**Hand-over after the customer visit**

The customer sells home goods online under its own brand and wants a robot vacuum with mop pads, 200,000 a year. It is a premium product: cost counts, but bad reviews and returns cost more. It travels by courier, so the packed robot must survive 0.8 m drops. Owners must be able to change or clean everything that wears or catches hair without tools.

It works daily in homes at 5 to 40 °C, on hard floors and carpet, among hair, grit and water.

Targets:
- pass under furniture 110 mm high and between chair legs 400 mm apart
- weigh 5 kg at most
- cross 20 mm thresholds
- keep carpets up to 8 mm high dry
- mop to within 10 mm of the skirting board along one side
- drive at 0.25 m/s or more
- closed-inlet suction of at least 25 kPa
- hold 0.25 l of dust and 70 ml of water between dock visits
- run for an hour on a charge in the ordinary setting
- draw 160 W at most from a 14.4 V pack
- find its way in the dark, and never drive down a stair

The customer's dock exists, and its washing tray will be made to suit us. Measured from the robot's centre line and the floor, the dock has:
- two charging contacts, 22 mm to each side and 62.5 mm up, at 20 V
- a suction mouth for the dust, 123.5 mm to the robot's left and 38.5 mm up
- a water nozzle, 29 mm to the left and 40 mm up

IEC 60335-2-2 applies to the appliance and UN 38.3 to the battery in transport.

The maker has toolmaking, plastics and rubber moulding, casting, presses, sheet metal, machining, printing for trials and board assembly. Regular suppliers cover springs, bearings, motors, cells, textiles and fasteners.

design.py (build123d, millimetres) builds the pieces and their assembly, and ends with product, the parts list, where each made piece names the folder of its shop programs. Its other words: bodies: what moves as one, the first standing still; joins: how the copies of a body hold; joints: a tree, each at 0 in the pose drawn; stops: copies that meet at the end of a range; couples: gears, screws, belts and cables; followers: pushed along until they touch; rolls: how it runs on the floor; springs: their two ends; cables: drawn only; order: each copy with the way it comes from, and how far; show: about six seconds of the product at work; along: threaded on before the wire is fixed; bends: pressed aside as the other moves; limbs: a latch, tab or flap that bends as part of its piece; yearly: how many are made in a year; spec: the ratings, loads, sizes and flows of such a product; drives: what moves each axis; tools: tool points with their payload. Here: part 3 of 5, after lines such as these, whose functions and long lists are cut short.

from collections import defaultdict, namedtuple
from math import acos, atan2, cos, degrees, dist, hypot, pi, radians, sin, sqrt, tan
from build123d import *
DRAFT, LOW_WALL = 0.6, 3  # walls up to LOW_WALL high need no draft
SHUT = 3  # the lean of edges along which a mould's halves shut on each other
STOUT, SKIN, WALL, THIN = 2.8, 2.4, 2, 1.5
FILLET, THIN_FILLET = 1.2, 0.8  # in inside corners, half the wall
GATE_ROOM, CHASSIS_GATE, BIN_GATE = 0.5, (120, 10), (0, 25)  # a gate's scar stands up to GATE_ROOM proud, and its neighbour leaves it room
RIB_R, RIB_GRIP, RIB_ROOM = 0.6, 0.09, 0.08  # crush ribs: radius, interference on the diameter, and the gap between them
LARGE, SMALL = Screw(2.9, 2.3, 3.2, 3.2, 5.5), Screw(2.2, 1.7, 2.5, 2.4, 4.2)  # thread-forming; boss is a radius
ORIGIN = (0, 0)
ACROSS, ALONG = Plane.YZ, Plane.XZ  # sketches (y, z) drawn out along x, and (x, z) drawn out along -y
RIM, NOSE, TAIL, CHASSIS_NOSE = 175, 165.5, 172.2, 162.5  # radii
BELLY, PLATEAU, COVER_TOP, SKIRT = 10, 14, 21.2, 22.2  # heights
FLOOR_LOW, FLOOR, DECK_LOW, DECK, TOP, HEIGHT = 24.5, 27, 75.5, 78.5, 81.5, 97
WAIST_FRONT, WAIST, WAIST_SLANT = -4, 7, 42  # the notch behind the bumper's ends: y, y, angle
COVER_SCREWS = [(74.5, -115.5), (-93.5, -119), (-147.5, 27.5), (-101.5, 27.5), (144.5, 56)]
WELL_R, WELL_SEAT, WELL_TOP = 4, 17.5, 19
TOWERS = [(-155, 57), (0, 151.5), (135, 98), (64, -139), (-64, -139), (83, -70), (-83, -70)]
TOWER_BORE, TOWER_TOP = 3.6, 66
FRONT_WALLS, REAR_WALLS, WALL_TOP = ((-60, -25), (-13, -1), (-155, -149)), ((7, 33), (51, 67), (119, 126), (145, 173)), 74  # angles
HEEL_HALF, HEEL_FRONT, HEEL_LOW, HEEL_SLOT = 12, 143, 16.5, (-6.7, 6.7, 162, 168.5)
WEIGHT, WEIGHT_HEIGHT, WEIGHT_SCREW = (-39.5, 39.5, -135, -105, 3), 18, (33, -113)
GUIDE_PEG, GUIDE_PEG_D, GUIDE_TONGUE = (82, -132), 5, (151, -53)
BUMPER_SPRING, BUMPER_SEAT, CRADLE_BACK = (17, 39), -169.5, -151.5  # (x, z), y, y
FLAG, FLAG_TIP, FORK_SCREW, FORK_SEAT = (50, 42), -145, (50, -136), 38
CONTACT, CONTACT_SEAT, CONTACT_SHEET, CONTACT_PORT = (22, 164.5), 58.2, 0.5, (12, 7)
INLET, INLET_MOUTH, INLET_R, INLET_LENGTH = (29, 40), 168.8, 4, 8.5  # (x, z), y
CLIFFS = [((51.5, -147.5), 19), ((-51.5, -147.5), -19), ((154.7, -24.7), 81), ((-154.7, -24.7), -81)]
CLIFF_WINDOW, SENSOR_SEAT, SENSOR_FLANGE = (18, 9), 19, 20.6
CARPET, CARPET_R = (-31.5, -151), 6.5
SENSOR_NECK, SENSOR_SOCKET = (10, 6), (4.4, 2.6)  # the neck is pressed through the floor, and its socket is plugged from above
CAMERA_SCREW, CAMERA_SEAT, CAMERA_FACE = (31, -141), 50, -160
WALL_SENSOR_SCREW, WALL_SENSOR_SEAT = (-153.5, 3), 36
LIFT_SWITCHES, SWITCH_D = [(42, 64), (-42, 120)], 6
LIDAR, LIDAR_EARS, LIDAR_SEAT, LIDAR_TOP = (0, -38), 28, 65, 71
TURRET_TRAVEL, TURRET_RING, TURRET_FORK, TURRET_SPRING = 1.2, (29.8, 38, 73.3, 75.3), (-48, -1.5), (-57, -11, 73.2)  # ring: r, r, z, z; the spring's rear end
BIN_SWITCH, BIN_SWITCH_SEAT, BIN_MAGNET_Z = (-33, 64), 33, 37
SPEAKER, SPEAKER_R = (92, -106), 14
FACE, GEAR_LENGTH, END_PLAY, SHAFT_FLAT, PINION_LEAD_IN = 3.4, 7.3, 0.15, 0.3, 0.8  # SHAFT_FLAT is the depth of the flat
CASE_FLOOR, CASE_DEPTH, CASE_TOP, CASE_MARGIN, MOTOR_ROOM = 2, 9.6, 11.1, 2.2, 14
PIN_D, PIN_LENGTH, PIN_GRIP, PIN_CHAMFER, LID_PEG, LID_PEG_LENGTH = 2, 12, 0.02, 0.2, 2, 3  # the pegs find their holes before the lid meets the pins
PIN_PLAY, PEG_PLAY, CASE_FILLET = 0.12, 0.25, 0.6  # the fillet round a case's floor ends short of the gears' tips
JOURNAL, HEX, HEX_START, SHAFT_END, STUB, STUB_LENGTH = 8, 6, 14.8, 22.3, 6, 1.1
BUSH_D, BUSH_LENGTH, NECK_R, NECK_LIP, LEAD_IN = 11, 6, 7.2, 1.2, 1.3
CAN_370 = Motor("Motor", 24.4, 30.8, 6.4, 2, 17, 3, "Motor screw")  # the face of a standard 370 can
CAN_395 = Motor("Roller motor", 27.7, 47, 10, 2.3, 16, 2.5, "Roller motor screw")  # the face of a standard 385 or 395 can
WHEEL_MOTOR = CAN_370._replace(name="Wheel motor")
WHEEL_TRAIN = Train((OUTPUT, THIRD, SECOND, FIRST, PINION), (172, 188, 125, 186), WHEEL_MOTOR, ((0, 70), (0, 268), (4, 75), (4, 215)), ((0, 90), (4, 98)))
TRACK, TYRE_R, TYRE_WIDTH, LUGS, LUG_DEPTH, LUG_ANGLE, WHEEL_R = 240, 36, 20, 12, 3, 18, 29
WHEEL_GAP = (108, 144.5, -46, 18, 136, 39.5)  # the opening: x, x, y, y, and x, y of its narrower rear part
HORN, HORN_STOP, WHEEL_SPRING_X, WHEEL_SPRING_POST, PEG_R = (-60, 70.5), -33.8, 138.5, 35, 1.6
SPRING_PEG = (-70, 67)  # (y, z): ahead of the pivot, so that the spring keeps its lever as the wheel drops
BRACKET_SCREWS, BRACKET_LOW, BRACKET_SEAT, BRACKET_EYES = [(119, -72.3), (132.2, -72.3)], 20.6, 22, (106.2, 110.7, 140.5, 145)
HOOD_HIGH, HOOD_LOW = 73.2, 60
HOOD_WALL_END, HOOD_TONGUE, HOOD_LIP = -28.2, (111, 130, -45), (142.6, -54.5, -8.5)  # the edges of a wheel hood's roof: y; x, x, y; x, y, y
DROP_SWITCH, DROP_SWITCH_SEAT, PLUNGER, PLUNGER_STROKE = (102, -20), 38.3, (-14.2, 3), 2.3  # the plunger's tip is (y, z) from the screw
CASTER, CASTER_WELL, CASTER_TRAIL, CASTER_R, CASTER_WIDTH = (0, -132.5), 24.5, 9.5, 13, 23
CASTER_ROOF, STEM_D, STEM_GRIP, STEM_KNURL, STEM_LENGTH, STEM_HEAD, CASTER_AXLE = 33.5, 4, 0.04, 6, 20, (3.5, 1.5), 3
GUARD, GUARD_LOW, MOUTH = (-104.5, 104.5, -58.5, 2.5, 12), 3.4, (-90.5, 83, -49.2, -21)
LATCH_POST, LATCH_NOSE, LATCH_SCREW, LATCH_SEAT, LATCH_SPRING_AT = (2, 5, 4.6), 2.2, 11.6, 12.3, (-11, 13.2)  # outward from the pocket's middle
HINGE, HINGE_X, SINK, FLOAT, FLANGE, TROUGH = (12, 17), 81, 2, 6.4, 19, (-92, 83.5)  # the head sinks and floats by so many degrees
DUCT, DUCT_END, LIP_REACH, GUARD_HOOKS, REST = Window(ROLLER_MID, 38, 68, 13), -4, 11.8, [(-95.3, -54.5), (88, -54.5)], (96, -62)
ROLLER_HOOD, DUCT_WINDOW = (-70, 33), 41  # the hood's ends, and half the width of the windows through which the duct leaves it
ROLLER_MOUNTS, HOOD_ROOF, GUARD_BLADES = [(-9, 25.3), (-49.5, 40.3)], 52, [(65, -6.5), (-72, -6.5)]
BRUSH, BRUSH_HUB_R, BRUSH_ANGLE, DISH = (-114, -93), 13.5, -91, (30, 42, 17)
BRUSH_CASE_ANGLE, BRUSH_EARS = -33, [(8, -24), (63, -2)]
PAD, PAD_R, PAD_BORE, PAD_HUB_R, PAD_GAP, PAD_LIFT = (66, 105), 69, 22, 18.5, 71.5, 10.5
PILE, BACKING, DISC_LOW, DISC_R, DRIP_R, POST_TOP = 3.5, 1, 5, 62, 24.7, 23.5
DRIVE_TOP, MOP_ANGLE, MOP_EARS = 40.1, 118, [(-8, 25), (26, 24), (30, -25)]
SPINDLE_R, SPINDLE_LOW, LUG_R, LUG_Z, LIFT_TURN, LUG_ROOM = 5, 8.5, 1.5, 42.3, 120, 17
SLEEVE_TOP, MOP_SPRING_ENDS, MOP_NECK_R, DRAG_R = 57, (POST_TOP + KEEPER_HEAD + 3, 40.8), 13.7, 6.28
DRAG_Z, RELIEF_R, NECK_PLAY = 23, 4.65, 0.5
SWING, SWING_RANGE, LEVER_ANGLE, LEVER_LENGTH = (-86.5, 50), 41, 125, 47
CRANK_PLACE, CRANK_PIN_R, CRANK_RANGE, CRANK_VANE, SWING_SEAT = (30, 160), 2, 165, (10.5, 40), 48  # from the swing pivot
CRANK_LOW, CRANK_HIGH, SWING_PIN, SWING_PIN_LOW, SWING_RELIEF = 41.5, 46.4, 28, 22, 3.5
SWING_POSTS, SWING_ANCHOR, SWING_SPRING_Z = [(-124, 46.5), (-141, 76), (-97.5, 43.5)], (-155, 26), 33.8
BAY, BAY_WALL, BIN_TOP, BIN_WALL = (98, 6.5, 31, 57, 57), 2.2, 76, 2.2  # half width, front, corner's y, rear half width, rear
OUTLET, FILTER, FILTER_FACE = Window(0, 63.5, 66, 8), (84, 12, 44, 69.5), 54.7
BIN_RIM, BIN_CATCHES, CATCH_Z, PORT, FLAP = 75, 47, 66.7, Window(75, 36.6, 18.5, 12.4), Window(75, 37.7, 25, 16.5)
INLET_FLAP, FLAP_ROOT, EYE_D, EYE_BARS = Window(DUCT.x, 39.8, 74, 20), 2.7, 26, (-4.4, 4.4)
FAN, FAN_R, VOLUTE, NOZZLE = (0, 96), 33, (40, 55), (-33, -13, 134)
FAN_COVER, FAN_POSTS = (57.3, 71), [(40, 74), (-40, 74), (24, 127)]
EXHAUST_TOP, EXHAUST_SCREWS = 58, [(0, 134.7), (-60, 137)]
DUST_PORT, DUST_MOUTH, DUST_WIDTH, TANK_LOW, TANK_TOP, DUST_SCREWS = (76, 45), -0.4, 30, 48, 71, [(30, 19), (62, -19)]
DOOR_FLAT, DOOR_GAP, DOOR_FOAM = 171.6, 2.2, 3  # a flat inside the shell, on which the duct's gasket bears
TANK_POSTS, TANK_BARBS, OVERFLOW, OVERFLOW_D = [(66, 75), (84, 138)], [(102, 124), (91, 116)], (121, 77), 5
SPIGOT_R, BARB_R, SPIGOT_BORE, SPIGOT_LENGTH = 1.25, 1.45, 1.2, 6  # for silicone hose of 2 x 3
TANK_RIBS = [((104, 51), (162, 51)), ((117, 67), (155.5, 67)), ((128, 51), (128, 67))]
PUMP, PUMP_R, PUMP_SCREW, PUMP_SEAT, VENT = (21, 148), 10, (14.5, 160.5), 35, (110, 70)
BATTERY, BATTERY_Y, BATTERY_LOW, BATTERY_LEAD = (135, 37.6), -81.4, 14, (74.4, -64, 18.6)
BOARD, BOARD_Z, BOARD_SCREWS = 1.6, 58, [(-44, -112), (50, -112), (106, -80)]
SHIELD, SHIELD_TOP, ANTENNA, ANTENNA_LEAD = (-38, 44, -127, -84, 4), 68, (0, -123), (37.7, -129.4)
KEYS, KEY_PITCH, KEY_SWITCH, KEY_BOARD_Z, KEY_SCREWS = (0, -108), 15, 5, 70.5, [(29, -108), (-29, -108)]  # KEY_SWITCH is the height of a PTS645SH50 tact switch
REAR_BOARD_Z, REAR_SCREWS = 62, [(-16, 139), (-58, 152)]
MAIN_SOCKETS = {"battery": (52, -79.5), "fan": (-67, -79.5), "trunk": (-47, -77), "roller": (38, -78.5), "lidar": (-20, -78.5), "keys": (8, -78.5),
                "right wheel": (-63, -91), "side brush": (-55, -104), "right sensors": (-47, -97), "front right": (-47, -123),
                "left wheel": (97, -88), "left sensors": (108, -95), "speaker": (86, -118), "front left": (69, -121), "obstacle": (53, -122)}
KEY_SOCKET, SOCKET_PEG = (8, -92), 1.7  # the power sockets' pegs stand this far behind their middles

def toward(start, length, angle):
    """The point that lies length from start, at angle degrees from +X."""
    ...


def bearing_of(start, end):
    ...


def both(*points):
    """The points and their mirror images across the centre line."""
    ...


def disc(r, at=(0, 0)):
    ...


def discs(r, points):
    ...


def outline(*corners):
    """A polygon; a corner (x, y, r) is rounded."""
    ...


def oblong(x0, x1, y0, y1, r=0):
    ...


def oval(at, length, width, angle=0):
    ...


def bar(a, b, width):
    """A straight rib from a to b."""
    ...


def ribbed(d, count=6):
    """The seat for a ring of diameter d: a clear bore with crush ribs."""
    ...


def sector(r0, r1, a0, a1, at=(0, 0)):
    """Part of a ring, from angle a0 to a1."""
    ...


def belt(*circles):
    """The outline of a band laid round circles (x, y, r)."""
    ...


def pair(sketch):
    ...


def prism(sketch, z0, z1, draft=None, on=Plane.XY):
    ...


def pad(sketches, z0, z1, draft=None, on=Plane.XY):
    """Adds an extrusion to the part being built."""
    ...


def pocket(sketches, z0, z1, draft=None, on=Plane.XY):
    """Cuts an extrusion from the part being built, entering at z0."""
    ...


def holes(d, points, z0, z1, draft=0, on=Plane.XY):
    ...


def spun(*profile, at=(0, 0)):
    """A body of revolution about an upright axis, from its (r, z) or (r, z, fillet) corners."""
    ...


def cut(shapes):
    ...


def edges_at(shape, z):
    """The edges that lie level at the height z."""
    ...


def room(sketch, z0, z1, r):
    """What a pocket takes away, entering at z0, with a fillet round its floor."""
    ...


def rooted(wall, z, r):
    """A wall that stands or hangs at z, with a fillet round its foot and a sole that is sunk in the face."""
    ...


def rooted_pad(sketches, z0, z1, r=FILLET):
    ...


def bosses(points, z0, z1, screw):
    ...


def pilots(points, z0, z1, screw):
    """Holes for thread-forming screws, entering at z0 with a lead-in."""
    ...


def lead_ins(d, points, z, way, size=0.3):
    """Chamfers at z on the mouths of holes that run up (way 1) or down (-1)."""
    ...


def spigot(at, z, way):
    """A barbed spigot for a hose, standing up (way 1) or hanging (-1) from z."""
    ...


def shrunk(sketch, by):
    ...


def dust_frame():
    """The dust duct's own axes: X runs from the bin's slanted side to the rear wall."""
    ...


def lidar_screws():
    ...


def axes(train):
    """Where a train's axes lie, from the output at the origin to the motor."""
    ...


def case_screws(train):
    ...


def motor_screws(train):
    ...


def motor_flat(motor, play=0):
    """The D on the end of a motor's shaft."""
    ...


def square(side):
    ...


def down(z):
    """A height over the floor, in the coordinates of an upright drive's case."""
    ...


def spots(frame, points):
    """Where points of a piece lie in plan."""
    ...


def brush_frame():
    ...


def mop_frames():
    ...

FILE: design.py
def make_port_gasket():
    """Foam between the dust duct and the bin, squeezed by a third."""
    half, low = DUST_WIDTH / 2, FLOOR - FLAP.z
    with BuildPart() as p:
        pad(oblong(-half - 1.6, half + 1.6, low + 0.05, TANK_LOW + 1.5 - FLAP.z, 1) - oblong(1.8 - half, half - 1.8, low + 2.3, TANK_LOW - 1.8 - FLAP.z, 1), 0, 2.1)
    return p.part


def make_bin_flap():
    with BuildPart() as p:
        pad(oblong(-FLAP.width / 2, FLAP.width / 2, -FLAP.height / 2, FLAP.height / 2, 3), 0, 1)
    return p.part


def make_inlet_flap():
    """Hangs inside the bin's inlet. The fan sucks it open; shut, it keeps the dirt in."""
    with BuildPart() as p:
        pad(oblong(-INLET_FLAP.width / 2, INLET_FLAP.width / 2, -INLET_FLAP.height / 2, INLET_FLAP.height / 2, 3), 0, 0.5)
    return p.part


def door_frame():
    """The dust duct's flat end, with Z pointing out through the dust door."""
    (x, y), along, reach = DUST_PORT, Plane(dust_frame()).x_dir, DOOR_FLAT - DOOR_GAP
    ahead = x * along.X + y * along.Y
    middle = Vector(x, y) + along * (sqrt(ahead ** 2 + reach ** 2 - x ** 2 - y ** 2) - ahead)
    return Plane(middle + Vector(0, 0, FLAP.z), x_dir=(-middle.Y, middle.X, 0), z_dir=middle).location


def door_flat():
    """The flat inside the shell round the dust door; its lower end is a ramp that glides over the gasket."""
    face, back, low = DOOR_GAP, DOOR_GAP + 1.3, SKIRT + 0.4 - FLAP.z
    side = outline((low, back), (low + 3.5, face), (DECK + 0.5 - FLAP.z, face), (DECK + 0.5 - FLAP.z, back))
    return prism(side, -DUST_WIDTH / 2 - 3, DUST_WIDTH / 2 + 3, 0, ACROSS).moved(door_frame() * Rot(-DRAFT, 0, 0))


def make_door_gasket():
    """Foam between the dust duct and the shell, squeezed by a quarter."""
    half, low = DUST_WIDTH / 2 + 0.4, FLOOR - FLAP.z
    with BuildPart() as p:
        pad(oblong(-half - 0.6, half + 0.6, low + 0.05, TANK_LOW + 1.5 - FLAP.z, 1) - oblong(2.4 - half, half - 2.4, low + 2.3, TANK_LOW - 1.8 - FLAP.z, 1), 0, DOOR_FOAM, 0)
    return p.part


def make_filter():
    """Pleats in a frame, drawn flat on its clean side, where the frame ends in 2 of foam."""
    width, depth, low, high = FILTER
    half = (high - low) / 2
    with BuildPart() as p:
        pad(oblong(-width / 2, width / 2, -half, half, 1.5) - oblong(-width / 2 + 1.5, width / 2 - 1.5, -half + 1.5, half - 1.5), 0, depth, 0)
        pad([oblong(3 * k - 0.6, 3 * k + 0.6, -half + 1, half - 1) for k in range(-13, 14)], 2.5, depth - 0.5, 0)
    return p.part


def fan_duct(inset):
    plan = belt((*FAN, 22 - inset), (-31, BAY[4] - 2, 7 - inset), (31, BAY[4] - 2, 7 - inset))
    return plan & oblong(-60, 60, BAY[4] + 1.2 - inset * 2, 160)


def fan_duct_room():
    """Drawn out toward the bin, with draft on floor and roof."""
    low, high, mouth = FAN_COVER[0] + 1.7, FAN_COVER[1] - 1.7, BAY[4] - 3
    duct = (prism(fan_duct(1.8), low, high, 0) & prism(outline((mouth, low), (130, low + 0.75), (130, high - 0.75), (mouth, high)), -50, 50, 0, ACROSS)).solid()
    return duct.fillet(THIN_FILLET, duct.edges().filter_by(Axis.Z, reverse=True).filter_by_position(Axis.Y, BAY[4], RIM))


def make_fan_cover():
    low, high = FAN_COVER
    with BuildPart() as p:
        pad(fan_duct(0), low, high)
        pad([belt((*post, 3.8), (*toward(FAN, 12, bearing_of(FAN, post)), 8)) & oblong(-60, 60, BAY[4] + 2, 160) for post in FAN_POSTS], low, low + WALL)
        cut(fan_duct_room())
        pocket(disc(EYE_D / 2, FAN) - [oblong(x - 0.6, x + 0.6, 0, RIM) for x in EYE_BARS], low, low + 3)  # two bars keep fingers from the impeller
        holes(LARGE.clear, FAN_POSTS, low, low + WALL)
    return p.part


def make_outlet_gasket():
    with BuildPart() as p:
        half = (FAN_COVER[1] - FAN_COVER[0]) / 2
        pad(oblong(-38, 38, -half - 1, half + 1, 2) - oblong(-OUTLET.width / 2, OUTLET.width / 2, -half + 2.2, half - 2.2, 2), 0, 2.5)
    return p.part


def make_fan_jacket():
    low, high = VOLUTE
    with BuildPart() as p:
        pad(disc(FAN_R + WALL), low, high + 2.6, 0)
        holes(2 * FAN_R, [ORIGIN], low, high)
        holes(27, [ORIGIN], high, high + 2.6)
        pocket(oblong(-40, NOZZLE[1] + 0.2, 0, 50), low, high, 0)
    return p.part


def make_fan_seat():
    with BuildPart() as p:
        pad(disc(30) - disc(24), 0, 2)
    return p.part


def exhaust_plan(inset=0):
    x0, x1, y = NOZZLE
    return outline((x1 + 2.4 - inset, y - 2.2 + inset), (x1 + 2.4 - inset, 145 - inset * 0.4), (-45.5 - inset * 1.4, RIM + 5), (-78 + inset * 1.1, RIM + 5), (-78 + inset * 1.1, 149 + inset * 0.7), (x0 - 5 + inset * 0.3, y - 2.2 + inset))


def exhaust_room():
    return room(exhaust_plan(1.8), FLOOR - 1, EXHAUST_TOP - 1.8, THIN_FILLET)


def nozzle_notch():
    return prism(oblong(NOZZLE[0] - 0.5, NOZZLE[1] + 0.4, NOZZLE[2] - 4, NOZZLE[2] + 1), FLOOR, VOLUTE[1] + 0.2)


def make_exhaust_duct():
    with BuildPart() as p:
        pad(exhaust_plan() & disc(RIM - SKIN - 0.25), FLOOR, EXHAUST_TOP)
        bosses(EXHAUST_SCREWS, FLOOR, FLOOR + 8, LARGE)
        pad([bar(EXHAUST_SCREWS[0], (NOZZLE[1] + 1.5, EXHAUST_SCREWS[0][1] + 1), 2), bar(EXHAUST_SCREWS[1], toward(EXHAUST_SCREWS[1], 6, 70), 2)], FLOOR, FLOOR + 8)
        cut([exhaust_room(), nozzle_notch()])
        pilots(EXHAUST_SCREWS, FLOOR, FLOOR + 8, LARGE)
        bosses(REAR_SCREWS, EXHAUST_TOP - 0.5, REAR_BOARD_Z, SMALL)
        pilots(REAR_SCREWS, REAR_BOARD_Z, EXHAUST_TOP - 1.8, SMALL)
    return p.part


def dust_room():
    return room(oblong(-5, 110, -DUST_WIDTH / 2 + 1.8, DUST_WIDTH / 2 - 1.8), FLOOR - 1, TANK_LOW - 1.8, THIN_FILLET).moved(dust_frame())


def make_dust_duct():
    """Leads from the bin to the dust door, for the dock to empty it."""
    screws = spots(dust_frame(), DUST_SCREWS)
    with BuildPart() as p:
        pad(oblong(DUST_MOUTH, 110, -DUST_WIDTH / 2, DUST_WIDTH / 2).moved(dust_frame()), FLOOR, TANK_LOW)
        pocket(square(80), 0, 40, 0, Plane(door_frame() * Rot(-DRAFT, 0, 0)))
        pad(discs(LARGE.boss, screws) + [bar((x, y), (x, y * 0.7), 2).moved(dust_frame()) for x, y in DUST_SCREWS], FLOOR, FLOOR + 8)
        cut(dust_room())
        pilots(screws, FLOOR, FLOOR + 8, LARGE)
    return p.part


# ---------------------------------------------------------------- water
def tank_plan(inset=0):
    return shrunk(outline((72, 55, 4), (91, 44, 4), (161, 44, 4), (148, 77, 4), (126, 90, 4), (126, 110, 4), (98, 137, 4), (83, 124, 4), (83, 84, 4), (72, 70, 4)), inset)


def tank_ears():
    return [belt((*post, 3.6), (*toward(post, 10, bearing_of(post, (105, 85))), 5)) - tank_plan(1) for post in TANK_POSTS]


def make_water_tank():
    with BuildPart() as p:
        pad(tank_plan(), TANK_LOW, TANK_TOP, -DRAFT)
        pocket(tank_plan(WALL), TANK_LOW + WALL, TANK_TOP, -DRAFT)
        pad(tank_ears(), TANK_LOW, TANK_LOW + WALL)
        holes(LARGE.clear, TANK_POSTS, TANK_LOW, TANK_LOW + WALL)
        add([spigot(at, TANK_LOW, -1) for at in TANK_BARBS])
        holes(SPIGOT_BORE, TANK_BARBS, TANK_LOW - SPIGOT_LENGTH, TANK_LOW + WALL)
        holes(OVERFLOW_D, [OVERFLOW], TANK_LOW, TANK_LOW + WALL)
    return p.part


def make_tank_lid():
    with BuildPart() as p:
        pad(tank_plan(-0.25), TANK_TOP, TANK_TOP + WALL)
        pad(tank_plan(WALL - 0.15) - tank_plan(WALL + 1), TANK_TOP, TANK_TOP - WALL)
        holes(2, [VENT], TANK_TOP, TANK_TOP + WALL)
    return p.part


# ---------------------------------------------------------------- boards and contacts
def main_board_corners():
    return [(-75, -73), (74, -73), (77, -78), (90, -78), (93, -73), (116, -73), (116, -98), (88, -126), (58, -126), (52, -132), (-52, -132), (-60, -124), (-60, -108), (-75, -93)]

def key_board_corners():
    return [(KEYS[0] + x, KEYS[1] + y) for x, y in ((-34, -11), (34, -11), (34, 20), (-34, 20))]


def rear_board_corners():
    return [(-8, 126), (-8, 158.5), (7, 158.5), (7, 169), (-13, 169), (-13, 160), (-56, 160), (-72, 153), (-72, 132), (-48, 132), (-42, 126)]


def board(corners, screws, d):
    with BuildPart() as p:
        pad(outline(*corners), 0, BOARD)
        holes(d, screws, 0, BOARD)
    return p.part


def make_main_board():
    with BuildPart() as p:
        add(board(main_board_corners(), BOARD_SCREWS, 3.2))
        holes(3, [toward(MAIN_SOCKETS[name], SOCKET_PEG, 90) for name in ("battery", "fan")], 0, BOARD)
    return p.part


def make_key_board():
    return board(key_board_corners(), KEY_SCREWS, 2.4)


def make_rear_board():
    return board(rear_board_corners(), REAR_SCREWS, 2.4)


def make_board_shield():
    low = BOARD_Z + BOARD
    with BuildPart() as p:
        pad(oblong(*SHIELD), low, SHIELD_TOP)
        pad([oval((x - 3 * (1 if x > 0 else -1), y), 13, 7) for x, y in BOARD_SCREWS[:2]], low, low + 1.2)
        cut(room(shrunk(oblong(*SHIELD), 1.2), low, SHIELD_TOP - 1.2, CASE_FILLET))
        pad(discs(SMALL.boss, KEY_SCREWS), SHIELD_TOP - 1, KEY_BOARD_Z)
        pad(discs(SMALL.boss, KEY_SCREWS), SHIELD_TOP - 1, SHIELD_TOP - 3.5)
        pad([bar((KEYS[0] - 22, KEYS[1] + dy), (KEYS[0] + 22, KEYS[1] + dy), 1.2) for dy in (-5, 5)], SHIELD_TOP, KEY_BOARD_Z)
        pilots(KEY_SCREWS, KEY_BOARD_Z, SHIELD_TOP - 3.5, SMALL)
        holes(LARGE.clear, BOARD_SCREWS[:2], low, low + 1.2)
    return p.part


CONTACT_WIDTH, CONTACT_FOOT, CONTACT_FACE, CONTACT_DROP, CONTACT_BEND = 13, 3, 2.8, 8.3, 1


def make_charging_contact():
    """An angle of strip: screwed on a post of the chassis, its face stands behind a port in the shell. Drawn upside down about its screw hole."""
    t, y, r = CONTACT_SHEET, CONTACT_FACE + 1.5, CONTACT_BEND
    with BuildPart() as p:
        pad(outline((-CONTACT_FOOT, 0), (y + t, 0, r + t), (y + t, -CONTACT_DROP - t), (y, -CONTACT_DROP - t), (y, -t, r), (-CONTACT_FOOT, -t)), -CONTACT_WIDTH / 2, CONTACT_WIDTH / 2, 0, ACROSS)
        holes(SMALL.clear, [ORIGIN], 0, -t)
    return p.part


# ---------------------------------------------------------------- chassis
def post_features(points, top, screw=LARGE):
    """Hollow posts on the chassis, each with a pilot hole at its top."""
    step = top - 9
    rooted_pad(discs(screw.boss + (top - FLOOR) * tan(radians(DRAFT)), points), FLOOR, top)
    pilots(points, top, max(step, FLOOR_LOW), screw)
    if step > FLOOR_LOW:
        holes(screw.d + 0.1 + (step - FLOOR_LOW) * 2 * tan(radians(DRAFT)), points, FLOOR_LOW, step, None)


def battery_plan():
    return oblong(-BATTERY[0] / 2 - 0.8, BATTERY[0] / 2 + 0.8, BATTERY_Y - BATTERY[1] / 2 - 0.6, BATTERY_Y + BATTERY[1] / 2 + 0.6, 2)


def roller_hood_ends():
    """The roller's hood is open at both ends and toward the bin."""
    top = HOOD_ROOF + STOUT
    return prism(oblong(*ROLLER_HOOD, -RIM, RIM), FLOOR, top, SHUT) - prism(oblong(DUCT.x - DUCT_WINDOW, RIM, GUARD[3] - 2.5, 2 * RIM), top, FLOOR, SHUT)


def wheel_hood_mouth():
    """What lies open ahead of the left wheel's hood, and the channel for its spring."""
    (x0, x1, front), (lip, lip_front, lip_rear), top = HOOD_TONGUE, HOOD_LIP, HOOD_HIGH + WALL
    ahead = outline((98, HOOD_WALL_END), (x0, HOOD_WALL_END), (x0, front), (x1, front), (x1, HORN_STOP), (lip, HORN_STOP), (lip, lip_front), (NOSE, lip_front), (NOSE, -75), (98, -75))
    channel = outline((136, front), (lip, front), (lip, lip_rear), (NOSE, lip_rear), (NOSE, 0), (136, 0))
    return prism(ahead, top, FLOOR, SHUT), prism(channel, top, HOOD_LOW, SHUT)


def wheel_hood():
    """Over the left tyre, its arm and its spring, with the spring's post. The dropped arm's horn stops on the end of the middle wall."""
    (ahead, channel), top, blend = wheel_hood_mouth(), HOOD_HIGH + WALL, FILLET + 0.4
    x0, x1, x2, rear, y = WHEEL_GAP[0], 135.1, BRACKET_EYES[3] + 0.5 + SKIN, WHEEL_GAP[3] + 4.3, WHEEL_SPRING_POST
    with BuildPart() as p:
        pad(oblong(x0 - STOUT, x1, -47, WHEEL_GAP[5] + 0.5 + STOUT), FLOOR, top)
        pad(outline((x0, -10), (x2, -10), (x2, rear), (x1, rear, blend), (x1, rear + 4), (x0, rear + 4)), FLOOR, HOOD_LOW + STOUT)
        add(prism(oblong(x2 - 6.4, x2, -58, -7), FLOOR, top) - channel)
        pad(outline((x0, y - 6), (x1, y - 6), (x1, y - 2, blend), (WHEEL_SPRING_X + 2, y - 2), (WHEEL_SPRING_X + 2, y + 2), (x1, y + 2, blend), (x1, y + 6), (x0, y + 6)), FLOOR, HORN[1] - 1.5)
    return rooted(p.part.solid(), FLOOR, FILLET) - ahead


def bays():
    """The rooms that the chassis's core forms from below: for tyres, arms and springs, for battery and roller."""
    x0, x1, low, (ahead, channel) = WHEEL_GAP[0], BRACKET_EYES[3] + 0.5, FLOOR_LOW - 1, wheel_hood_mouth()
    tyre = room(oblong(x0, 133.2, -50, WHEEL_GAP[5] + 0.5, 2), low, HOOD_HIGH, FILLET)
    arm = room(oblong(x0 + 1, x1, -42, WHEEL_GAP[3] + 1.5, 2), low, HOOD_LOW, FILLET)
    spring = room(oblong(x1 - 7, x1, -61, -4, 2), low, HOOD_HIGH, FILLET) - channel
    wheel = (tyre + arm + spring - ahead) + prism(outline((94, -68.6), (142.8, -68.6), (x1, -63), (x1, -37), (94, -37)), low, FLOOR)
    plan = oblong(TROUGH[0] - 2.6, 97, GUARD[2] - 1, GUARD[3] - 0.5)
    roller = (room(plan, low, HOOD_ROOF, FILLET) & roller_hood_ends()) + prism(plan, low, FLOOR, 0) + prism(plan, FLOOR, FLOOR + FILLET + 0.3, SHUT)
    return pair(wheel) + [roller, room(battery_plan(), low, HOOD_ROOF, FILLET)]


def swing_track(r, play):
    """What a circle about the right pad's axis sweeps as the arm swings out, with play all round but for the outer end, which is the arm's stop."""
    right = both(PAD)[1]
    reach, start = dist(right, SWING), bearing_of(SWING, right)
    stop = start + SWING_RANGE - degrees(play / reach)
    return sector(reach - r - play, reach + r + play, start, stop, SWING) + discs(r + play, [right, toward(SWING, reach, stop)])


def heel_plan():
    half = HEEL_HALF
    return outline((-half, HEEL_FRONT, 6), (half, HEEL_FRONT, 6), (half, 167.5, 14), (45, 168.5), (45, 180), (-45, 180), (-45, 168.5), (-half, 167.5, 14)) & disc(TAIL)


def cliff_seat(at, angle):
    """A clear oval with crush ribs."""
    length, width = SENSOR_NECK
    ribs = [toward(toward(at, (length - width) / 2, end), (width - RIB_GRIP) / 2 + RIB_R, end + turn) for end in (angle, angle + 180) for turn in (-70, 0, 70)]
    return oval(at, length + 2 * RIB_ROOM, width + 2 * RIB_ROOM, angle) - discs(RIB_R, ribs)


def make_chassis():
    slant = toward((CHASSIS_NOSE, WAIST + 1.5), 30, WAIST_SLANT)
    rear = outline((CHASSIS_NOSE, 0), (CHASSIS_NOSE, WAIST + 1.5), slant, (slant[0], RIM), (-slant[0], RIM), (-slant[0], slant[1]), (-CHASSIS_NOSE, WAIST + 1.5), (-CHASSIS_NOSE, 0))
    left, right = mop_frames()
    x0, x1, y1 = WHEEL_GAP[0], BRACKET_EYES[3] + 0.5, WHEEL_GAP[5] + 0.5
    front_wall, rear_wall, caster_well = CHASSIS_NOSE - SKIN, TAIL - 3.7, room(disc(CASTER_WELL, CASTER), FLOOR_LOW, CASTER_ROOF, FILLET)
    stop = case_screws(WHEEL_TRAIN)[0]
    ears, feet = spots(brush_frame(), BRUSH_EARS) + spots(left, MOP_EARS), down(CASE_TOP)
    spouts = [spots(frame, [(0, -DRIP_R)])[0] for frame in (left, right)]
    with BuildPart() as p:
        pad((disc(CHASSIS_NOSE) & oblong(-RIM, RIM, -RIM, 0)) + (disc(TAIL) & rear), FLOOR_LOW, FLOOR)
        pocket(oblong(DOOR_FLAT - 0.3, RIM, -20, 20).rotate(Axis.Z, bearing_of(ORIGIN, tuple(door_frame().position))), FLOOR_LOW, FLOOR)  # for the shell's flat
        pad([sector(front_wall, CHASSIS_NOSE - 0.1, *a) for a in FRONT_WALLS] + [sector(rear_wall, TAIL - 0.3, *a) for a in REAR_WALLS], FLOOR, WALL_TOP)
        fillet(edges_at(p.part, FLOOR).filter_by(lambda edge: any(abs(hypot(*tuple(edge @ 0.5)[:2]) - r) < 0.01 for r in (front_wall, rear_wall))), FILLET)

        # hoods over battery, roller, caster and wheels
        rooted_pad(shrunk(battery_plan(), -STOUT), FLOOR, HOOD_ROOF + STOUT)
        add(prism(oblong(*TROUGH, GUARD[2] - 3.1, GUARD[3] + 1.5), FLOOR, HOOD_ROOF + STOUT) & roller_hood_ends())
        rooted_pad(disc(CASTER_WELL + STOUT, CASTER), FLOOR, CASTER_ROOF + WALL)
        add(pair(wheel_hood()))
        pad(discs(PEG_R, both((WHEEL_SPRING_X, WHEEL_SPRING_POST))), HORN[1] - 1.5, HORN[1] + 3.5)
        cut(bays() + [caster_well])
        pad(pair(oblong(132, x1 + 0.5, stop[0] - 1, stop[0] + 1)), HOOD_LOW + 0.5, TYRE_R + stop[1] + SMALL.boss)  # the arm's upper stop
        pad(disc(4.2, CASTER), CASTER_ROOF + 1, CASTER_ROOF + 13.5)
        holes(STEM_D + 0.36, [CASTER], CASTER_ROOF + 13.5, CASTER_ROOF, DRAFT)
        bosses(both(WEIGHT_SCREW), FLOOR, CASTER_ROOF + WALL, LARGE)
        pilots(both(WEIGHT_SCREW), CASTER_ROOF + WALL, FLOOR, LARGE)

        # the heel at the rear, and the field in which the right mop swings
        pad(heel_plan(), FLOOR_LOW, HEEL_LOW, 3)
        pocket(outline((-9.3, 145.8, 3), (-3, 145.8), (0, 149), (3, 145.8), (9.3, 145.8, 3), (9.3, 160), (17, 168.6), (0, 169.6), (-17, 168.6), (-9.3, 160)) - disc(TOWER_BORE + 1.8, TOWERS[1]), FLOOR, HEEL_LOW + WALL)
        pocket([oblong(*HEEL_SLOT[:3], HEEL_SLOT[2] + 2.4), oblong(*HEEL_SLOT[:2], HEEL_SLOT[3] - 2.4, HEEL_SLOT[3])], HEEL_LOW, HEEL_LOW + 1)
        pocket(outline((-55, 41), (-151.5, 41, 20), (-147, 88, 10), (-110, 128, 10), (-55, 128)), FLOOR_LOW, FLOOR_LOW + 0.8)
        pocket([swing_track(MOP_NECK_R, NECK_PLAY), disc(MOP_NECK_R + NECK_PLAY, PAD), disc(NECK_R + 0.5, BRUSH), disc(2.5, spouts[0])], FLOOR_LOW, FLOOR)
        pocket(belt((*spouts[1], 2.5), (*toward(SWING, dist(SWING, spouts[1]), bearing_of(SWING, spouts[1]) + 16), 3.5)), FLOOR_LOW, FLOOR)
        pad(disc(4.2, SWING), FLOOR, feet - 0.05)
        pad(disc(4.2, SWING), FLOOR, SWING_PIN_LOW)
        holes(STEM_D - STEM_GRIP, [SWING], SWING_PIN_LOW, feet)
        lead_ins(STEM_D - STEM_GRIP, [SWING], feet - 0.05, -1)
        holes(2.4, [(-87, 37.5)], FLOOR_LOW, FLOOR - 1)

        # what hangs under the floor
        bosses(COVER_SCREWS, FLOOR_LOW, WELL_TOP, LARGE)
        pilots(COVER_SCREWS, WELL_TOP, FLOOR, LARGE)
        pad(discs(GUIDE_PEG_D / 2, both(GUIDE_PEG)), FLOOR_LOW, SKIRT)
        pad(pair(oblong(HINGE_X, HINGE_X + 4.4, HINGE[0] - 4.4, HINGE[0] + 4.4)), FLOOR_LOW, HINGE[1] - 3)
        slot = disc(2.1, HINGE) + outline((HINGE[0] - 2.1, HINGE[1]), (HINGE[0] - 2.3, BELLY), (HINGE[0] + 2.3, BELLY), (HINGE[0] + 2.1, HINGE[1]))
        pocket(slot, -HINGE_X - 8, HINGE_X + 8, 0, ACROSS)

        # towers for the shell's screws and posts for what stands on the floor
        pad(discs(TOWER_BORE + 1.8, TOWERS[:3]), FLOOR, TOWER_TOP)
        rooted_pad(discs(TOWER_BORE + 1.8, TOWERS[3:]), FLOOR, TOWER_TOP)
        holes(2 * TOWER_BORE, TOWERS, FLOOR_LOW, TOWER_TOP - WALL, None)
        holes(2 * TOWER_BORE + 0.2, TOWERS[1:2], HEEL_LOW, FLOOR_LOW, None)
        holes(LARGE.clear, TOWERS, TOWER_TOP - WALL, TOWER_TOP)
        for points, top in ((BOARD_SCREWS, BOARD_Z), (both(CAMERA_SCREW), CAMERA_SEAT), (FAN_POSTS, FAN_COVER[0]), (TANK_POSTS, TANK_LOW)):
            post_features(points, top)
        bosses(SWING_POSTS, FLOOR, SWING_SEAT, LARGE)
        pad(bar(SWING_POSTS[0], (SWING_POSTS[0][0], y1 + 1), 5.6), FLOOR, SWING_SEAT)
        pilots(SWING_POSTS, SWING_SEAT, SWING_SEAT - 8.2, LARGE)
        post_features(both(FORK_SCREW), FORK_SEAT, SMALL)
        post_features([WALL_SENSOR_SCREW], WALL_SENSOR_SEAT, SMALL)
        post_features([BIN_SWITCH], BIN_SWITCH_SEAT, SMALL)
        for points, screw in ((lidar_screws(), LARGE), ([TURRET_FORK], SMALL)):
            bosses(points, HOOD_ROOF + STOUT, LIDAR_SEAT - 2, screw)
            pilots(points, LIDAR_SEAT - 2, HOOD_ROOF + STOUT - 0.5, screw)
        (x, z), back = INLET, INLET_MOUTH - INLET_LENGTH
        pad(oblong(CONTACT[0], x + INLET_R + 1.4, INLET_MOUTH - 4.3, INLET_MOUTH - 2.1) + oblong(x - 1.1, x + 1.1, back - 1, INLET_MOUTH - 3), FLOOR, z)  # the inlet valve's cradle
        pad(oblong(x - 3, x + 3, back - 2.2, back), FLOOR, z + 3)
        holes(2 * INLET_R, [INLET], -back + 0.3, -INLET_MOUTH, on=ALONG)
        post_features(both(CONTACT), CONTACT_SEAT, SMALL)
        bosses(ears, FLOOR, feet, LARGE)
        bosses(ears, FLOOR, FLOOR_LOW - WALL, LARGE)
        pilots(ears, feet, FLOOR_LOW - WALL, LARGE)
        bosses(both(*BRACKET_SCREWS), FLOOR, FLOOR + 5, LARGE)
        pilots(both(*BRACKET_SCREWS), FLOOR_LOW, FLOOR + 5.5, LARGE)
        pad(pair(bar(DROP_SWITCH, (x0 - 1, DROP_SWITCH[1]), 3)), FLOOR, DROP_SWITCH_SEAT)
        post_features(both(DROP_SWITCH), DROP_SWITCH_SEAT, SMALL)
        pad(discs(1.8, [(-50, -90), (0, -90), (50, -90)]), HOOD_ROOF + STOUT, BOARD_Z)
        pad(disc(PEG_R, SWING_ANCHOR), FLOOR, SWING_SPRING_Z + 3)

        # ribs under the tank, and the drain for its overflow
        rooted_pad(Sketch() + [bar(*ends, SKIN) for ends in TANK_RIBS], FLOOR, TANK_LOW)
        rooted_pad(disc(4.8, OVERFLOW), FLOOR, TANK_LOW - 2)
        holes(6, [OVERFLOW], FLOOR_LOW, TANK_LOW - 2, None)

        # cradles for the bumper's springs; seats for fan, pump and speaker; holes for sensors and screws
        for x, z in both(BUMPER_SPRING):
            pad(oblong(x - 5, x + 5, CRADLE_BACK - 4, CRADLE_BACK + 1.8) - oblong(x - 3.2, x + 3.2, CRADLE_BACK - 5, CRADLE_BACK), FLOOR, z + 4)
        cut(caster_well)
        rooted_pad(sector(26, 28, -150, 175, FAN), FLOOR, VOLUTE[0] - 1.4)
        rooted_pad(sector(FAN_R + WALL + 0.1, FAN_R + WALL + 3, -156, 20, FAN), FLOOR, VOLUTE[1])
        pad(oblong(NOZZLE[0], NOZZLE[1], NOZZLE[2] - 2.2, NOZZLE[2] - 0.4), FLOOR, VOLUTE[0] - 0.2)
        pad([disc(r + 1.6, at) - disc(r + 0.05, at) for at, r in ((PUMP, PUMP_R), (SPEAKER, SPEAKER_R))], FLOOR, FLOOR + 3)
        bosses([PUMP_SCREW], FLOOR, PUMP_SEAT, LARGE)
        pilots([PUMP_SCREW], PUMP_SEAT, FLOOR, LARGE)
        holes(3, [SPEAKER] + [toward(SPEAKER, 7, a) for a in range(0, 360, 60)], FLOOR_LOW, FLOOR)
        pocket([cliff_seat(*place) for place in CLIFFS] + [ribbed(SENSOR_NECK[1]).moved(Pos(*CARPET))] + discs(SWITCH_D / 2 + 0.04, LIFT_SWITCHES), FLOOR_LOW, FLOOR + FILLET, 0)
        pocket(oblong(BATTERY_LEAD[0] - 2, BATTERY_LEAD[0] + 2, BATTERY_LEAD[1] - 7.5, GUARD[2], 1.5), FLOOR_LOW, FLOOR + FILLET, 0)
        holes(6, [BIN_GATE], FLOOR, FLOOR - GATE_ROOM)
        holes(LARGE.clear, EXHAUST_SCREWS + spots(dust_frame(), DUST_SCREWS), FLOOR_LOW, FLOOR)
    return p.part


def make_counterweight():
    """Without it the centre of mass lies on the axle, and the robot sits back on its lifted pads. With it, and a full tank, it lies 7 ahead"""
    with BuildPart() as p:
        pad(oblong(*WEIGHT) - oval((0, CASTER[1] - 5), 20, 10, 90), 0, WEIGHT_HEIGHT, 0)
        holes(LARGE.clear + 0.2, both(WEIGHT_SCREW), 0, WEIGHT_HEIGHT)
    return p.part


Spring = namedtuple("Spring", "wire outer coils free fitted ends tension", defaults=[0])  # tension: the newtons that are wound into close coils


def wheel_spring_ends():
    post = (WHEEL_SPRING_POST, HORN[1])
    return toward(SPRING_PEG, PEG_R, bearing_of(SPRING_PEG, post)), toward(post, PEG_R, bearing_of(post, SPRING_PEG))


def swing_spring_ends():
    tip = toward(SWING, LEVER_LENGTH, LEVER_ANGLE)
    return toward(tip, PEG_R, bearing_of(tip, SWING_ANCHOR)), toward(SWING_ANCHOR, PEG_R, bearing_of(SWING_ANCHOR, tip))


WHEEL_SPRING = Spring(0.63, 6.4, 58, 47, dist(*wheel_spring_ends()), "hooks", 1.6)  # soft, so that it doesn't lift the body off its pads
SWING_SPRING = Spring(0.6, 6.4, 38, 32, dist(*swing_spring_ends()), "hooks")
MOP_SPRING = Spring(0.55, 6.6, 9, 25.8, MOP_SPRING_ENDS[1] - MOP_SPRING_ENDS[0], "closed")  # 5.5 N, and 6 with the disc's weight
LATCH_SPRING = Spring(0.35, 3.6, 8, 16, LATCH_POST[0] - LATCH_SPRING_AT[0], "closed")
RETURN_SPRING = Spring(0.45, 5.6, 11, 23, CRADLE_BACK - BUMPER_SEAT, "closed")


def coil(spring):
    with BuildPart() as p:
        pad(disc(spring.outer / 2) - disc(spring.outer / 2 - spring.wire), 0, spring.fitted, 0)
    return p.part


def make_wheel_spring():
    return coil(WHEEL_SPRING)


def make_swing_spring():
    return coil(SWING_SPRING)


def make_mop_spring():
    return coil(MOP_SPRING)


def make_latch_spring():
    return coil(LATCH_SPRING)


def make_bumper_spring():
    return coil(RETURN_SPRING)


def rod(d, z0, z1, bore=0):
    with BuildPart() as p:
        pad(disc(d / 2) - disc(bore / 2) if bore else disc(d / 2), z0, z1, 0)
    return p.part


def pan_screw(d, length, head, height, tip=None):
    """A pan head screw with a cross recess; tip is the length of a thread-forming point."""
    tip, end = (tip, d * 0.1) if tip else (d * 0.12, d * 0.38)
    with BuildPart() as p:
        add(spun((0, height), (head * 0.32, height), (head / 2, height * 0.55), (head / 2, 0), (d / 2, 0), (d / 2, tip - length), (end, -length), (0, -length)))
        pocket(oblong(-d * 0.45, d * 0.45, -d * 0.11, d * 0.11) + oblong(-d * 0.11, d * 0.11, -d * 0.45, d * 0.45), height, height * 0.45)
    return p.part


def tapping(screw, length):
    return pan_screw(screw.d, length, screw.head, screw.d * 0.83, screw.d * 0.8)


def make_large_screw():
    return tapping(LARGE, 9.5)


def make_short_screw():
    return tapping(LARGE, 6.5)


def make_long_screw():
    return tapping(LARGE, 25)


def make_washer():
    return rod(7, 0, 0.5, 3.2)


def make_small_screw():
    return tapping(SMALL, 6.5)


def make_motor_screw():
    return pan_screw(3, 5, 5.6, 2.4)


def make_roller_motor_screw():
    return pan_screw(2.5, 5, 5, 2.1)


def make_gearmotor_screw():
    return pan_screw(1.6, 4, 3.2, 1.3)


def dowel(d, length):
    return spun((0, 0), (d * 0.4, 0), (d / 2, d * 0.1), (d / 2, length - d * 0.1), (d * 0.4, length), (0, length))


def make_cross_pin():
    return dowel(PIN_D, 2 * SPINDLE_R)


def make_pivot_pin():
    return dowel(4, 40)


def make_swing_pin():
    return dowel(STEM_D, SWING_PIN)


def make_crank_pin():
    return dowel(2 * CRANK_PIN_R, 8)


def make_caster_axle():
    return dowel(CASTER_AXLE, 30)


def make_bush():
    return rod(BUSH_D, 0, BUSH_LENGTH, JOURNAL)


def make_lower_outer_ring():
    return rod(24, 0, 5, 18.3)


def make_lower_inner_ring():
    return rod(17.9, 0, 5, 15)


def make_upper_outer_ring():
    return rod(19, 0, 5, 13.3)


def make_upper_inner_ring():
    return rod(12.9, 0, 5, 10)


def make_idle_outer_ring():
    return rod(11, 0, 5, 7.2)


def make_idle_inner_ring():
    return rod(6.9, 0, 5, 5)


def make_drag_ring():
    with BuildPart() as p:
        Torus(SPINDLE_R + 0.75, 0.75)
    return p.part


def make_disc_magnet():
    return rod(8, 0, 3)


def make_lid_magnet():
    return rod(6, 0, 1)


def can_features(motor):
    """A brushed can motor: its face on z = 0, two tapped holes in it, and the room for its armature."""
    r = motor.d / 2
    add(spun((0, 1.5), (motor.boss / 2, 1.5), (motor.boss / 2, 0), (r, 0, 1), (r, -motor.length, 0.6), (0, -motor.length)))
    holes(motor.thread, [(0, way * motor.screws / 2) for way in (1, -1)], 0, -4.5)
    holes(motor.d - 7, [ORIGIN], -5.5, 4 - motor.length)


def armature_features(motor, tail):
    pad(disc(motor.shaft / 2), tail, CASE_FLOOR + END_PLAY, 0)
    pad(motor_flat(motor), CASE_FLOOR + END_PLAY, CASE_FLOOR + END_PLAY + FACE, 0)
    pad(disc(motor.d / 2 - 4), -5.7, 4.2 - motor.length, 0)


def rotor(motor):
    with BuildPart() as p:
        armature_features(motor, 2.1 - motor.length)
    return p.part


def can_motor(motor):
    with BuildPart() as p:
        can_features(motor)
        pad([oblong(-1, 1, way * 9 - 0.25, way * 9 + 0.25) for way in (1, -1)], -motor.length, -motor.length - 1.5)
        holes(motor.shaft + 0.06, [ORIGIN], 1.5, -motor.length + 2)
    return p.part


def make_motor():
    return can_motor(CAN_370)


def make_roller_motor():
    return can_motor(CAN_395)


def make_motor_rotor():
    return rotor(CAN_370)


def make_roller_motor_rotor():
    return rotor(CAN_395)


def make_wheel_motor():
    tail = -WHEEL_MOTOR.length
    with BuildPart() as p:
        can_features(WHEEL_MOTOR)
        pad(disc(WHEEL_MOTOR.d / 2 - 1), tail, tail - 1)  # the encoder's board, with two Hall sensors
        pad([oblong(-1.5, 1.5, 7, 8.6), oblong(7, 8.6, -1.5, 1.5)], tail - 1, tail - 3)
        holes(WHEEL_MOTOR.shaft + 0.06, [ORIGIN], 1.5, tail - 1)
    return p.part


def make_wheel_motor_rotor():
    tail = -WHEEL_MOTOR.length
    with BuildPart() as p:
        armature_features(WHEEL_MOTOR, tail - 1.3)
        pad(disc(6), tail - 1.3, tail - 3.1)  # the encoder's magnet
    return p.part


def make_swing_motor():
    with BuildPart() as p:
        pad(oblong(-5, 5, -6, 6), 0, -9, 0)
        pad(disc(6) & oblong(-5, 5, -7, 7), -9, -24, 0)
        pad(disc(2), 0, 0.7)
        holes(3.06, [ORIGIN], 0.7, -6)
        holes(1.6, [(0, 4.5), (0, -4.5)], 0, -3)
    return p.part


def make_swing_motor_shaft():
    with BuildPart() as p:
        pad(disc(1.5), -5.9, 2, 0)
        pad(disc(1.5) & oblong(-2, 2, -1, 2), 2, 8.5, 0)
    return p.part


def make_fan():
    low, high = VOLUTE
    x0, x1, y = NOZZLE
    with BuildPart() as p:
        pad(disc(FAN_R) + oblong(x0, x1, 0, y - FAN[1]), low, high, 0)
        pad(disc(13.4), high, high + 2, 0)
        pad(disc(17), low, FLOOR + 1.5, 0)
        pocket(disc(FAN_R - 1.2) + oblong(x0 + 1.2, x1 - 1.2, 0, y - FAN[1]), low + 1.2, high - 1.2, 0)
        holes(24, [ORIGIN], high - 2, high + 2)
        holes(4.06, [ORIGIN], FLOOR + 4, low + 2)
    return p.part


def make_impeller():
    low, high = VOLUTE
    with BuildPart() as p:
        pad(disc(2), FLOOR + 4.1, low + 6, 0)
        pad(disc(24), low + 2, low + 3, 0)
        pad([bar(toward(ORIGIN, 8, a), toward(ORIGIN, 23.5, a + 45), 0.8) for a in range(0, 360, 40)], low + 3, high - 3.5, 0)
        pad(disc(24) - disc(11.5), high - 3.5, high - 2.5, 0)
    return p.part


def make_lidar():
    ears = [(x - LIDAR[0], y - LIDAR[1]) for x, y in lidar_screws()]
    with BuildPart() as p:
        pad(belt((0, 0, 31), (-44, 0, 12.5)), LIDAR_SEAT - 2, LIDAR_TOP, 0)
        pad(disc(12.2, (-44, 0)), LIDAR_SEAT - 2, LIDAR_SEAT - 10, 0)  # its belt motor
        pocket(discs(LARGE.boss + 0.6, ears), LIDAR_SEAT, LIDAR_TOP, 0)
        pad([belt((*ear, 3.6), (0, 0, 14)) for ear in ears], LIDAR_SEAT - 2, LIDAR_SEAT)
        holes(LARGE.clear, ears, LIDAR_SEAT - 2, LIDAR_SEAT)
        holes(20.1, [ORIGIN], LIDAR_TOP, LIDAR_TOP - 6)
    return p.part


def make_lidar_head():
    with BuildPart() as p:
        add(spun((0, LIDAR_TOP - 5.9), (10, LIDAR_TOP - 5.9), (10, LIDAR_TOP + 0.5), (28, LIDAR_TOP + 0.5), (28, HEIGHT - 3.5, 2), (0, HEIGHT - 3.5)))
        pocket([disc(2, (-9, TOP + 5.7)), disc(3, (9, TOP + 5.7))], 30, 22, 0, ALONG)
    return p.part


def make_battery():
    """Eight 18650 cells and their protection board in a shrink sleeve. Its socket lies under the floor, where a finger reaches the plug."""
    (length, side), (x, _, z) = BATTERY, BATTERY_LEAD
    with BuildPart() as p:
        pad(oblong(-side / 2, side / 2, 0, side, 9), -length / 2, length / 2, 0, ACROSS)
        pad(oblong(length / 2, x + 3, -9, 4), z - BATTERY_LOW - 4.6, z - BATTERY_LOW + 4.6, 0)
    return p.part


def make_pump():
    with BuildPart() as p:
        pad(disc(PUMP_R), 0, 26, 0)
        add([spigot(toward(ORIGIN, 6, a), 26, 1) for a in (0, 90, 180)])
        ear = (PUMP_SCREW[0] - PUMP[0], PUMP_SCREW[1] - PUMP[1])
        pad(belt((0, 0, 6), (*ear, 3.6)), PUMP_SEAT - FLOOR, PUMP_SEAT - FLOOR + WALL)
        holes(LARGE.clear, [ear], 0, 26)
    return p.part


def make_vent_patch():
    return rod(10, 0, 0.3)


def make_relief_valve():
    """A rubber duckbill in the tank's floor. What the dock pumps into a full tank runs through it and over the left pad into the dock's basin."""
    r = OVERFLOW_D / 2
    return spun((1, WALL + 1.2), (r - 0.2, WALL + 1.2), (r + 0.5, WALL), (r, WALL), (r, 0), (4, 0), (4, -1.5), (2, -1.5), (1.6, -7), (0, -7), (0, -6), (1, -6))


def make_antenna():
    with BuildPart() as p:
        pad(oblong(-15, 15, -3, 3, 1), 0, 0.3)
    return p.part


def make_inlet_valve():
    """A check valve behind a hole in the rear wall, with an elbow; z points out of the robot."""
    with BuildPart() as p:
        pad(disc(INLET_R - 0.03), 0, -INLET_LENGTH, 0)
        add(spigot((0, -6.3), INLET_R - 1, 1).moved(ACROSS.location))
        holes(3, [ORIGIN], 0, -7.3)
        holes(SPIGOT_BORE, [(0, -6.3)], 0, INLET_R - 1 + SPIGOT_LENGTH, on=ACROSS)
    return p.part


def make_speaker():
    with BuildPart() as p:
        pad(disc(SPEAKER_R), 0, 5, 0)
        pad(disc(7), 5, 8, 0)
        holes(2 * SPEAKER_R - 4, [ORIGIN], 0, 1.5)
    return p.part


def sensor_socket():
    length, width = SENSOR_SOCKET
    pocket(oblong(-length / 2, length / 2, -width / 2, width / 2), FLOOR + 3, FLOOR)


def make_cliff_sensor():
    length, width = CLIFF_WINDOW
    with BuildPart() as p:
        pad(oval(ORIGIN, length + 3, width + 2.6), SENSOR_FLANGE, FLOOR_LOW, 0)
        pad(oval(ORIGIN, length - 0.4, width - 0.4), SENSOR_FLANGE, SENSOR_SEAT - 0.4)
        pad(oval(ORIGIN, *SENSOR_NECK), FLOOR_LOW, FLOOR + 3, 0)
        sensor_socket()
        add([spun((0, SENSOR_SEAT - 2), (3, SENSOR_SEAT - 2, 1.5), (3, SENSOR_SEAT), (0, SENSOR_SEAT), at=(x, 0)) for x in (-3.7, 3.7)])
    return p.part


def make_carpet_sensor():
    face, r, neck = SENSOR_SEAT - 1.5, CARPET_R, SENSOR_NECK[1] / 2
    with BuildPart() as p:
        add(spun((0, face), (r - 1.3, face), (r - 1.3, face + 0.8), (r, face + 0.8), (r, SENSOR_FLANGE), (r + 0.9, SENSOR_FLANGE), (r + 0.9, FLOOR_LOW), (neck, FLOOR_LOW), (neck, FLOOR + 3), (0, FLOOR + 3)))
        sensor_socket()
    return p.part

def make_obstacle_sensor():
    """Two line lasers and a camera; drawn about the middle between its screws."""
    x, face = CAMERA_SCREW[0], CAMERA_FACE - CAMERA_SCREW[1]
    with BuildPart() as p:
        pad(oblong(-x - 4, x + 4, face + 2, 4, 3), 0, WALL)
        pad(oblong(-x - 4, x + 4, face, -4.5, 3), 0, 14, 0)
        holes(LARGE.clear, both((x, 0)), 0, WALL)
        pocket([disc(r, (at, 7)) for at, r in ((-27, 3), (0, 4), (27, 3))], -face, -face - 2, 0, ALONG)
    return p.part


def make_wall_sensor():
    with BuildPart() as p:
        pad(oblong(-3, 3, -10, 3, 1), 0, WALL)
        pad(oblong(-4.5, 4, -22, -4, 1), 0, 14, 0)
        holes(SMALL.clear, [ORIGIN], 0, WALL)
        pocket([disc(2.4, (y, 8)) for y in (-18, -11)], -4.5, -3.5, 0, ACROSS)
    return p.part


def make_bumper_switch():
    """A light fork that a flag of the bumper or of the turret enters."""
    with BuildPart() as p:
        pad(oblong(-5, 5, -11, 3, 1), 0, 1.2)
        pad(pair(oblong(1.6, 5, -11, -4)), 0, 8, 0)
        holes(SMALL.clear, [ORIGIN], 0, 1.2)
    return p.part


def make_optical_switch():
    return spun((0, -2.4), (SWITCH_D / 2, -2.4), (SWITCH_D / 2, 0), (4, 0), (4, 3), (0, 3))


def make_bin_switch():
    """A Hall switch that feels the bin's magnet: without the bin the fan stays off."""
    with BuildPart() as p:
        pad(oblong(-3, 3, -5.5, 3, 0.6), 0, 1.2)
        pad(oblong(-3, 3, -5.5, -2.4, 0.6), 0, 7, 0)
        holes(SMALL.clear, [ORIGIN], 0, 1.2)
    return p.part


def make_drop_switch():
    """A microswitch, whose plunger the wheel's motor presses in the last 7 of the arm's 30 degrees, when the wheel hangs free."""
    with BuildPart() as p:
        pad(oblong(-2.9, 2.9, -11, 3, 0.6), 0, 2)
        pad(oblong(-2.9, 2.9, -11, -3, 0.6), 0, 6, 0)
        holes(2.06, [(0, PLUNGER[1])], 11, 4, on=ALONG)
        holes(SMALL.clear, [ORIGIN], 0, 2)
    return p.part


def make_drop_switch_plunger():
    return dowel(2, 7.5)


# ---------------------------------------------------------------- where each copy sits, what joins it, and in what order it goes in
PLACES, BODIES, JOINS, JOINTS, COUPLES, FOLLOWERS, SPRINGS, STOPS, LIMBS, DRIVES = defaultdict(list), {"frame": []}, [], [], [], [], [], [], [], []
UP, DOWN, AHEAD, BEHIND, LEFT, RIGHT = (0, 0, 1), (0, 0, -1), (0, -1, 0), (0, 1, 0), (1, 0, 0), (-1, 0, 0)
HERE, OVER = Location(), Rot(180, 0, 0)
SIDES = (("left", 1), ("right", -1))


def fit(piece, place=HERE, body="frame", join=None):
    """Places a copy on a body and gives its name; join is (kind, the copy that it is joined to)."""
    PLACES[piece].append(place)
    name = f"{piece}-{len(PLACES[piece])}"
    BODIES.setdefault(body, []).append(name)
    if join:
        JOINS.append([name, join[1], join[0]])
    return name


def put(copies, way=UP, travel=90):
    return {"put": copies if isinstance(copies, list) else [copies], "from": [round(v, 6) for v in way], "travel": travel}


def group(name, steps, way=UP, travel=90):
    return [{"group": name, "steps": steps}, put("@" + name, way, travel)]


def moulded_on(copy):
    return {"put": [copy], "in_place": "poured"}  # injected round its insert


def drive_in(piece, points, z, way=UP, body="frame"):
    """Upright screws with their heads on z, driven from above or from below."""
    return put([fit(piece, Pos(x, y, z) * (HERE if way == UP else OVER), body) for x, y in points], way)


def pointing(start, way):
    return Plane(start, z_dir=way).location


def hinge(name, on, at, axis, **more):
    JOINTS.append({"name": name, "type": "hinge", "on": on, "moves": name, "at": list(at), "axis": list(axis), **more})


def slide(name, on, at, axis, start, end, **more):
    JOINTS.append({"name": name, "type": "slide", "on": on, "moves": name, "at": list(at), "axis": list(axis), "range": [start, end], **more})


def fit_spring(piece, start, end):
    """start and end are (body, point)."""
    name = fit(piece, pointing(start[1], Vector(end[1]) - Vector(start[1])), start[0])
    SPRINGS.append({"copy": name, "from": [start[0], list(start[1])], "to": [end[0], list(end[1])]})
    return name


def fit_train(name, train, frame, carrier, case, lid, last, hand=1):
    """Fills a gear case. last is the copy of its output gear, which the caller places; hand is -1 in a mirrored case.
    Gives the steps up to the gears, the gears' own steps, the steps that close the case, and the motor's two copies."""
    points, count = axes(train), len(train.angles)
    at = lambda p, z, turn=0, over=False: frame * Pos(*p, hand * z) * Rot(0, 0, turn) * (OVER if over != (hand < 0) else HERE)
    axis = tuple(Plane(frame).z_dir)
    out, back = [hand * v for v in axis], [-hand * v for v in axis]
    motor = fit(train.motor.name, at(points[-1], 0, train.angles[-1]), carrier)
    screws = [fit(train.motor.screw, at(p, CASE_FLOOR), carrier) for p in motor_screws(train)]
    pins = [fit("Gear pin", at(p, 0), carrier, ("press", case)) for p in points[1:-1]]
    driven, joint, phase, planes = last, name, 0, ([], [])
    for k, (gear, driver, angle) in enumerate(zip(train.gears, train.gears[1:], train.angles), 1):
        phase = angle + 180 + (180 - (phase - angle) * gear.wheel) / driver.pinion
        over, body = k < count and (count - k) % 2 == 0, f"{name} {'rotor' if k == count else driver.name.lower()}"
        copy = fit(driver.name, at(points[k], CASE_DEPTH - END_PLAY if over else CASE_FLOOR + END_PLAY, phase, over), body)
        hinge(body, carrier, at(points[k], CASE_FLOOR).position, axis)
        COUPLES.append({"follows": body, "drive": joint, "ratio": -gear.wheel / driver.pinion, "between": [copy, driven]})
        planes[over].append(copy)
        driven, joint = copy, body
    rotor = fit(train.motor.name + " rotor", at(points[-1], 0, phase), joint, ("glue", driven))  # the flat turns the pinion, retaining compound keeps it on
    planes[count % 2 == 0].append(last)
    first = [put(case, out), put(pins, out), put([motor, rotor], back), put(screws, out)]
    gears = [put(copy, out) for copy in planes[0] + planes[1]]
    return first, gears, [put(lid, out), put([fit("Small screw", at(p, CASE_TOP), carrier) for p in case_screws(train)], out)], [motor, rotor]


def fit_drop_switch(side, hand, motor):
    name, x, y = f"{side} drop switch", hand * DROP_SWITCH[0], DROP_SWITCH[1]
    tip = (x, y + PLUNGER[0], DROP_SWITCH_SEAT + PLUNGER[1])
    switch = [fit("Drop switch", Pos(x, y, DROP_SWITCH_SEAT)), fit("Drop switch plunger", pointing(tip, BEHIND), name)]
    slide(name, "frame", tip, BEHIND, 0, PLUNGER_STROKE)
    FOLLOWERS.append({"joint": name, "between": [switch[1], motor], "toward": -1})
    return [put(switch), drive_in("Small screw", [(x, y)], DROP_SWITCH_SEAT + 2)]
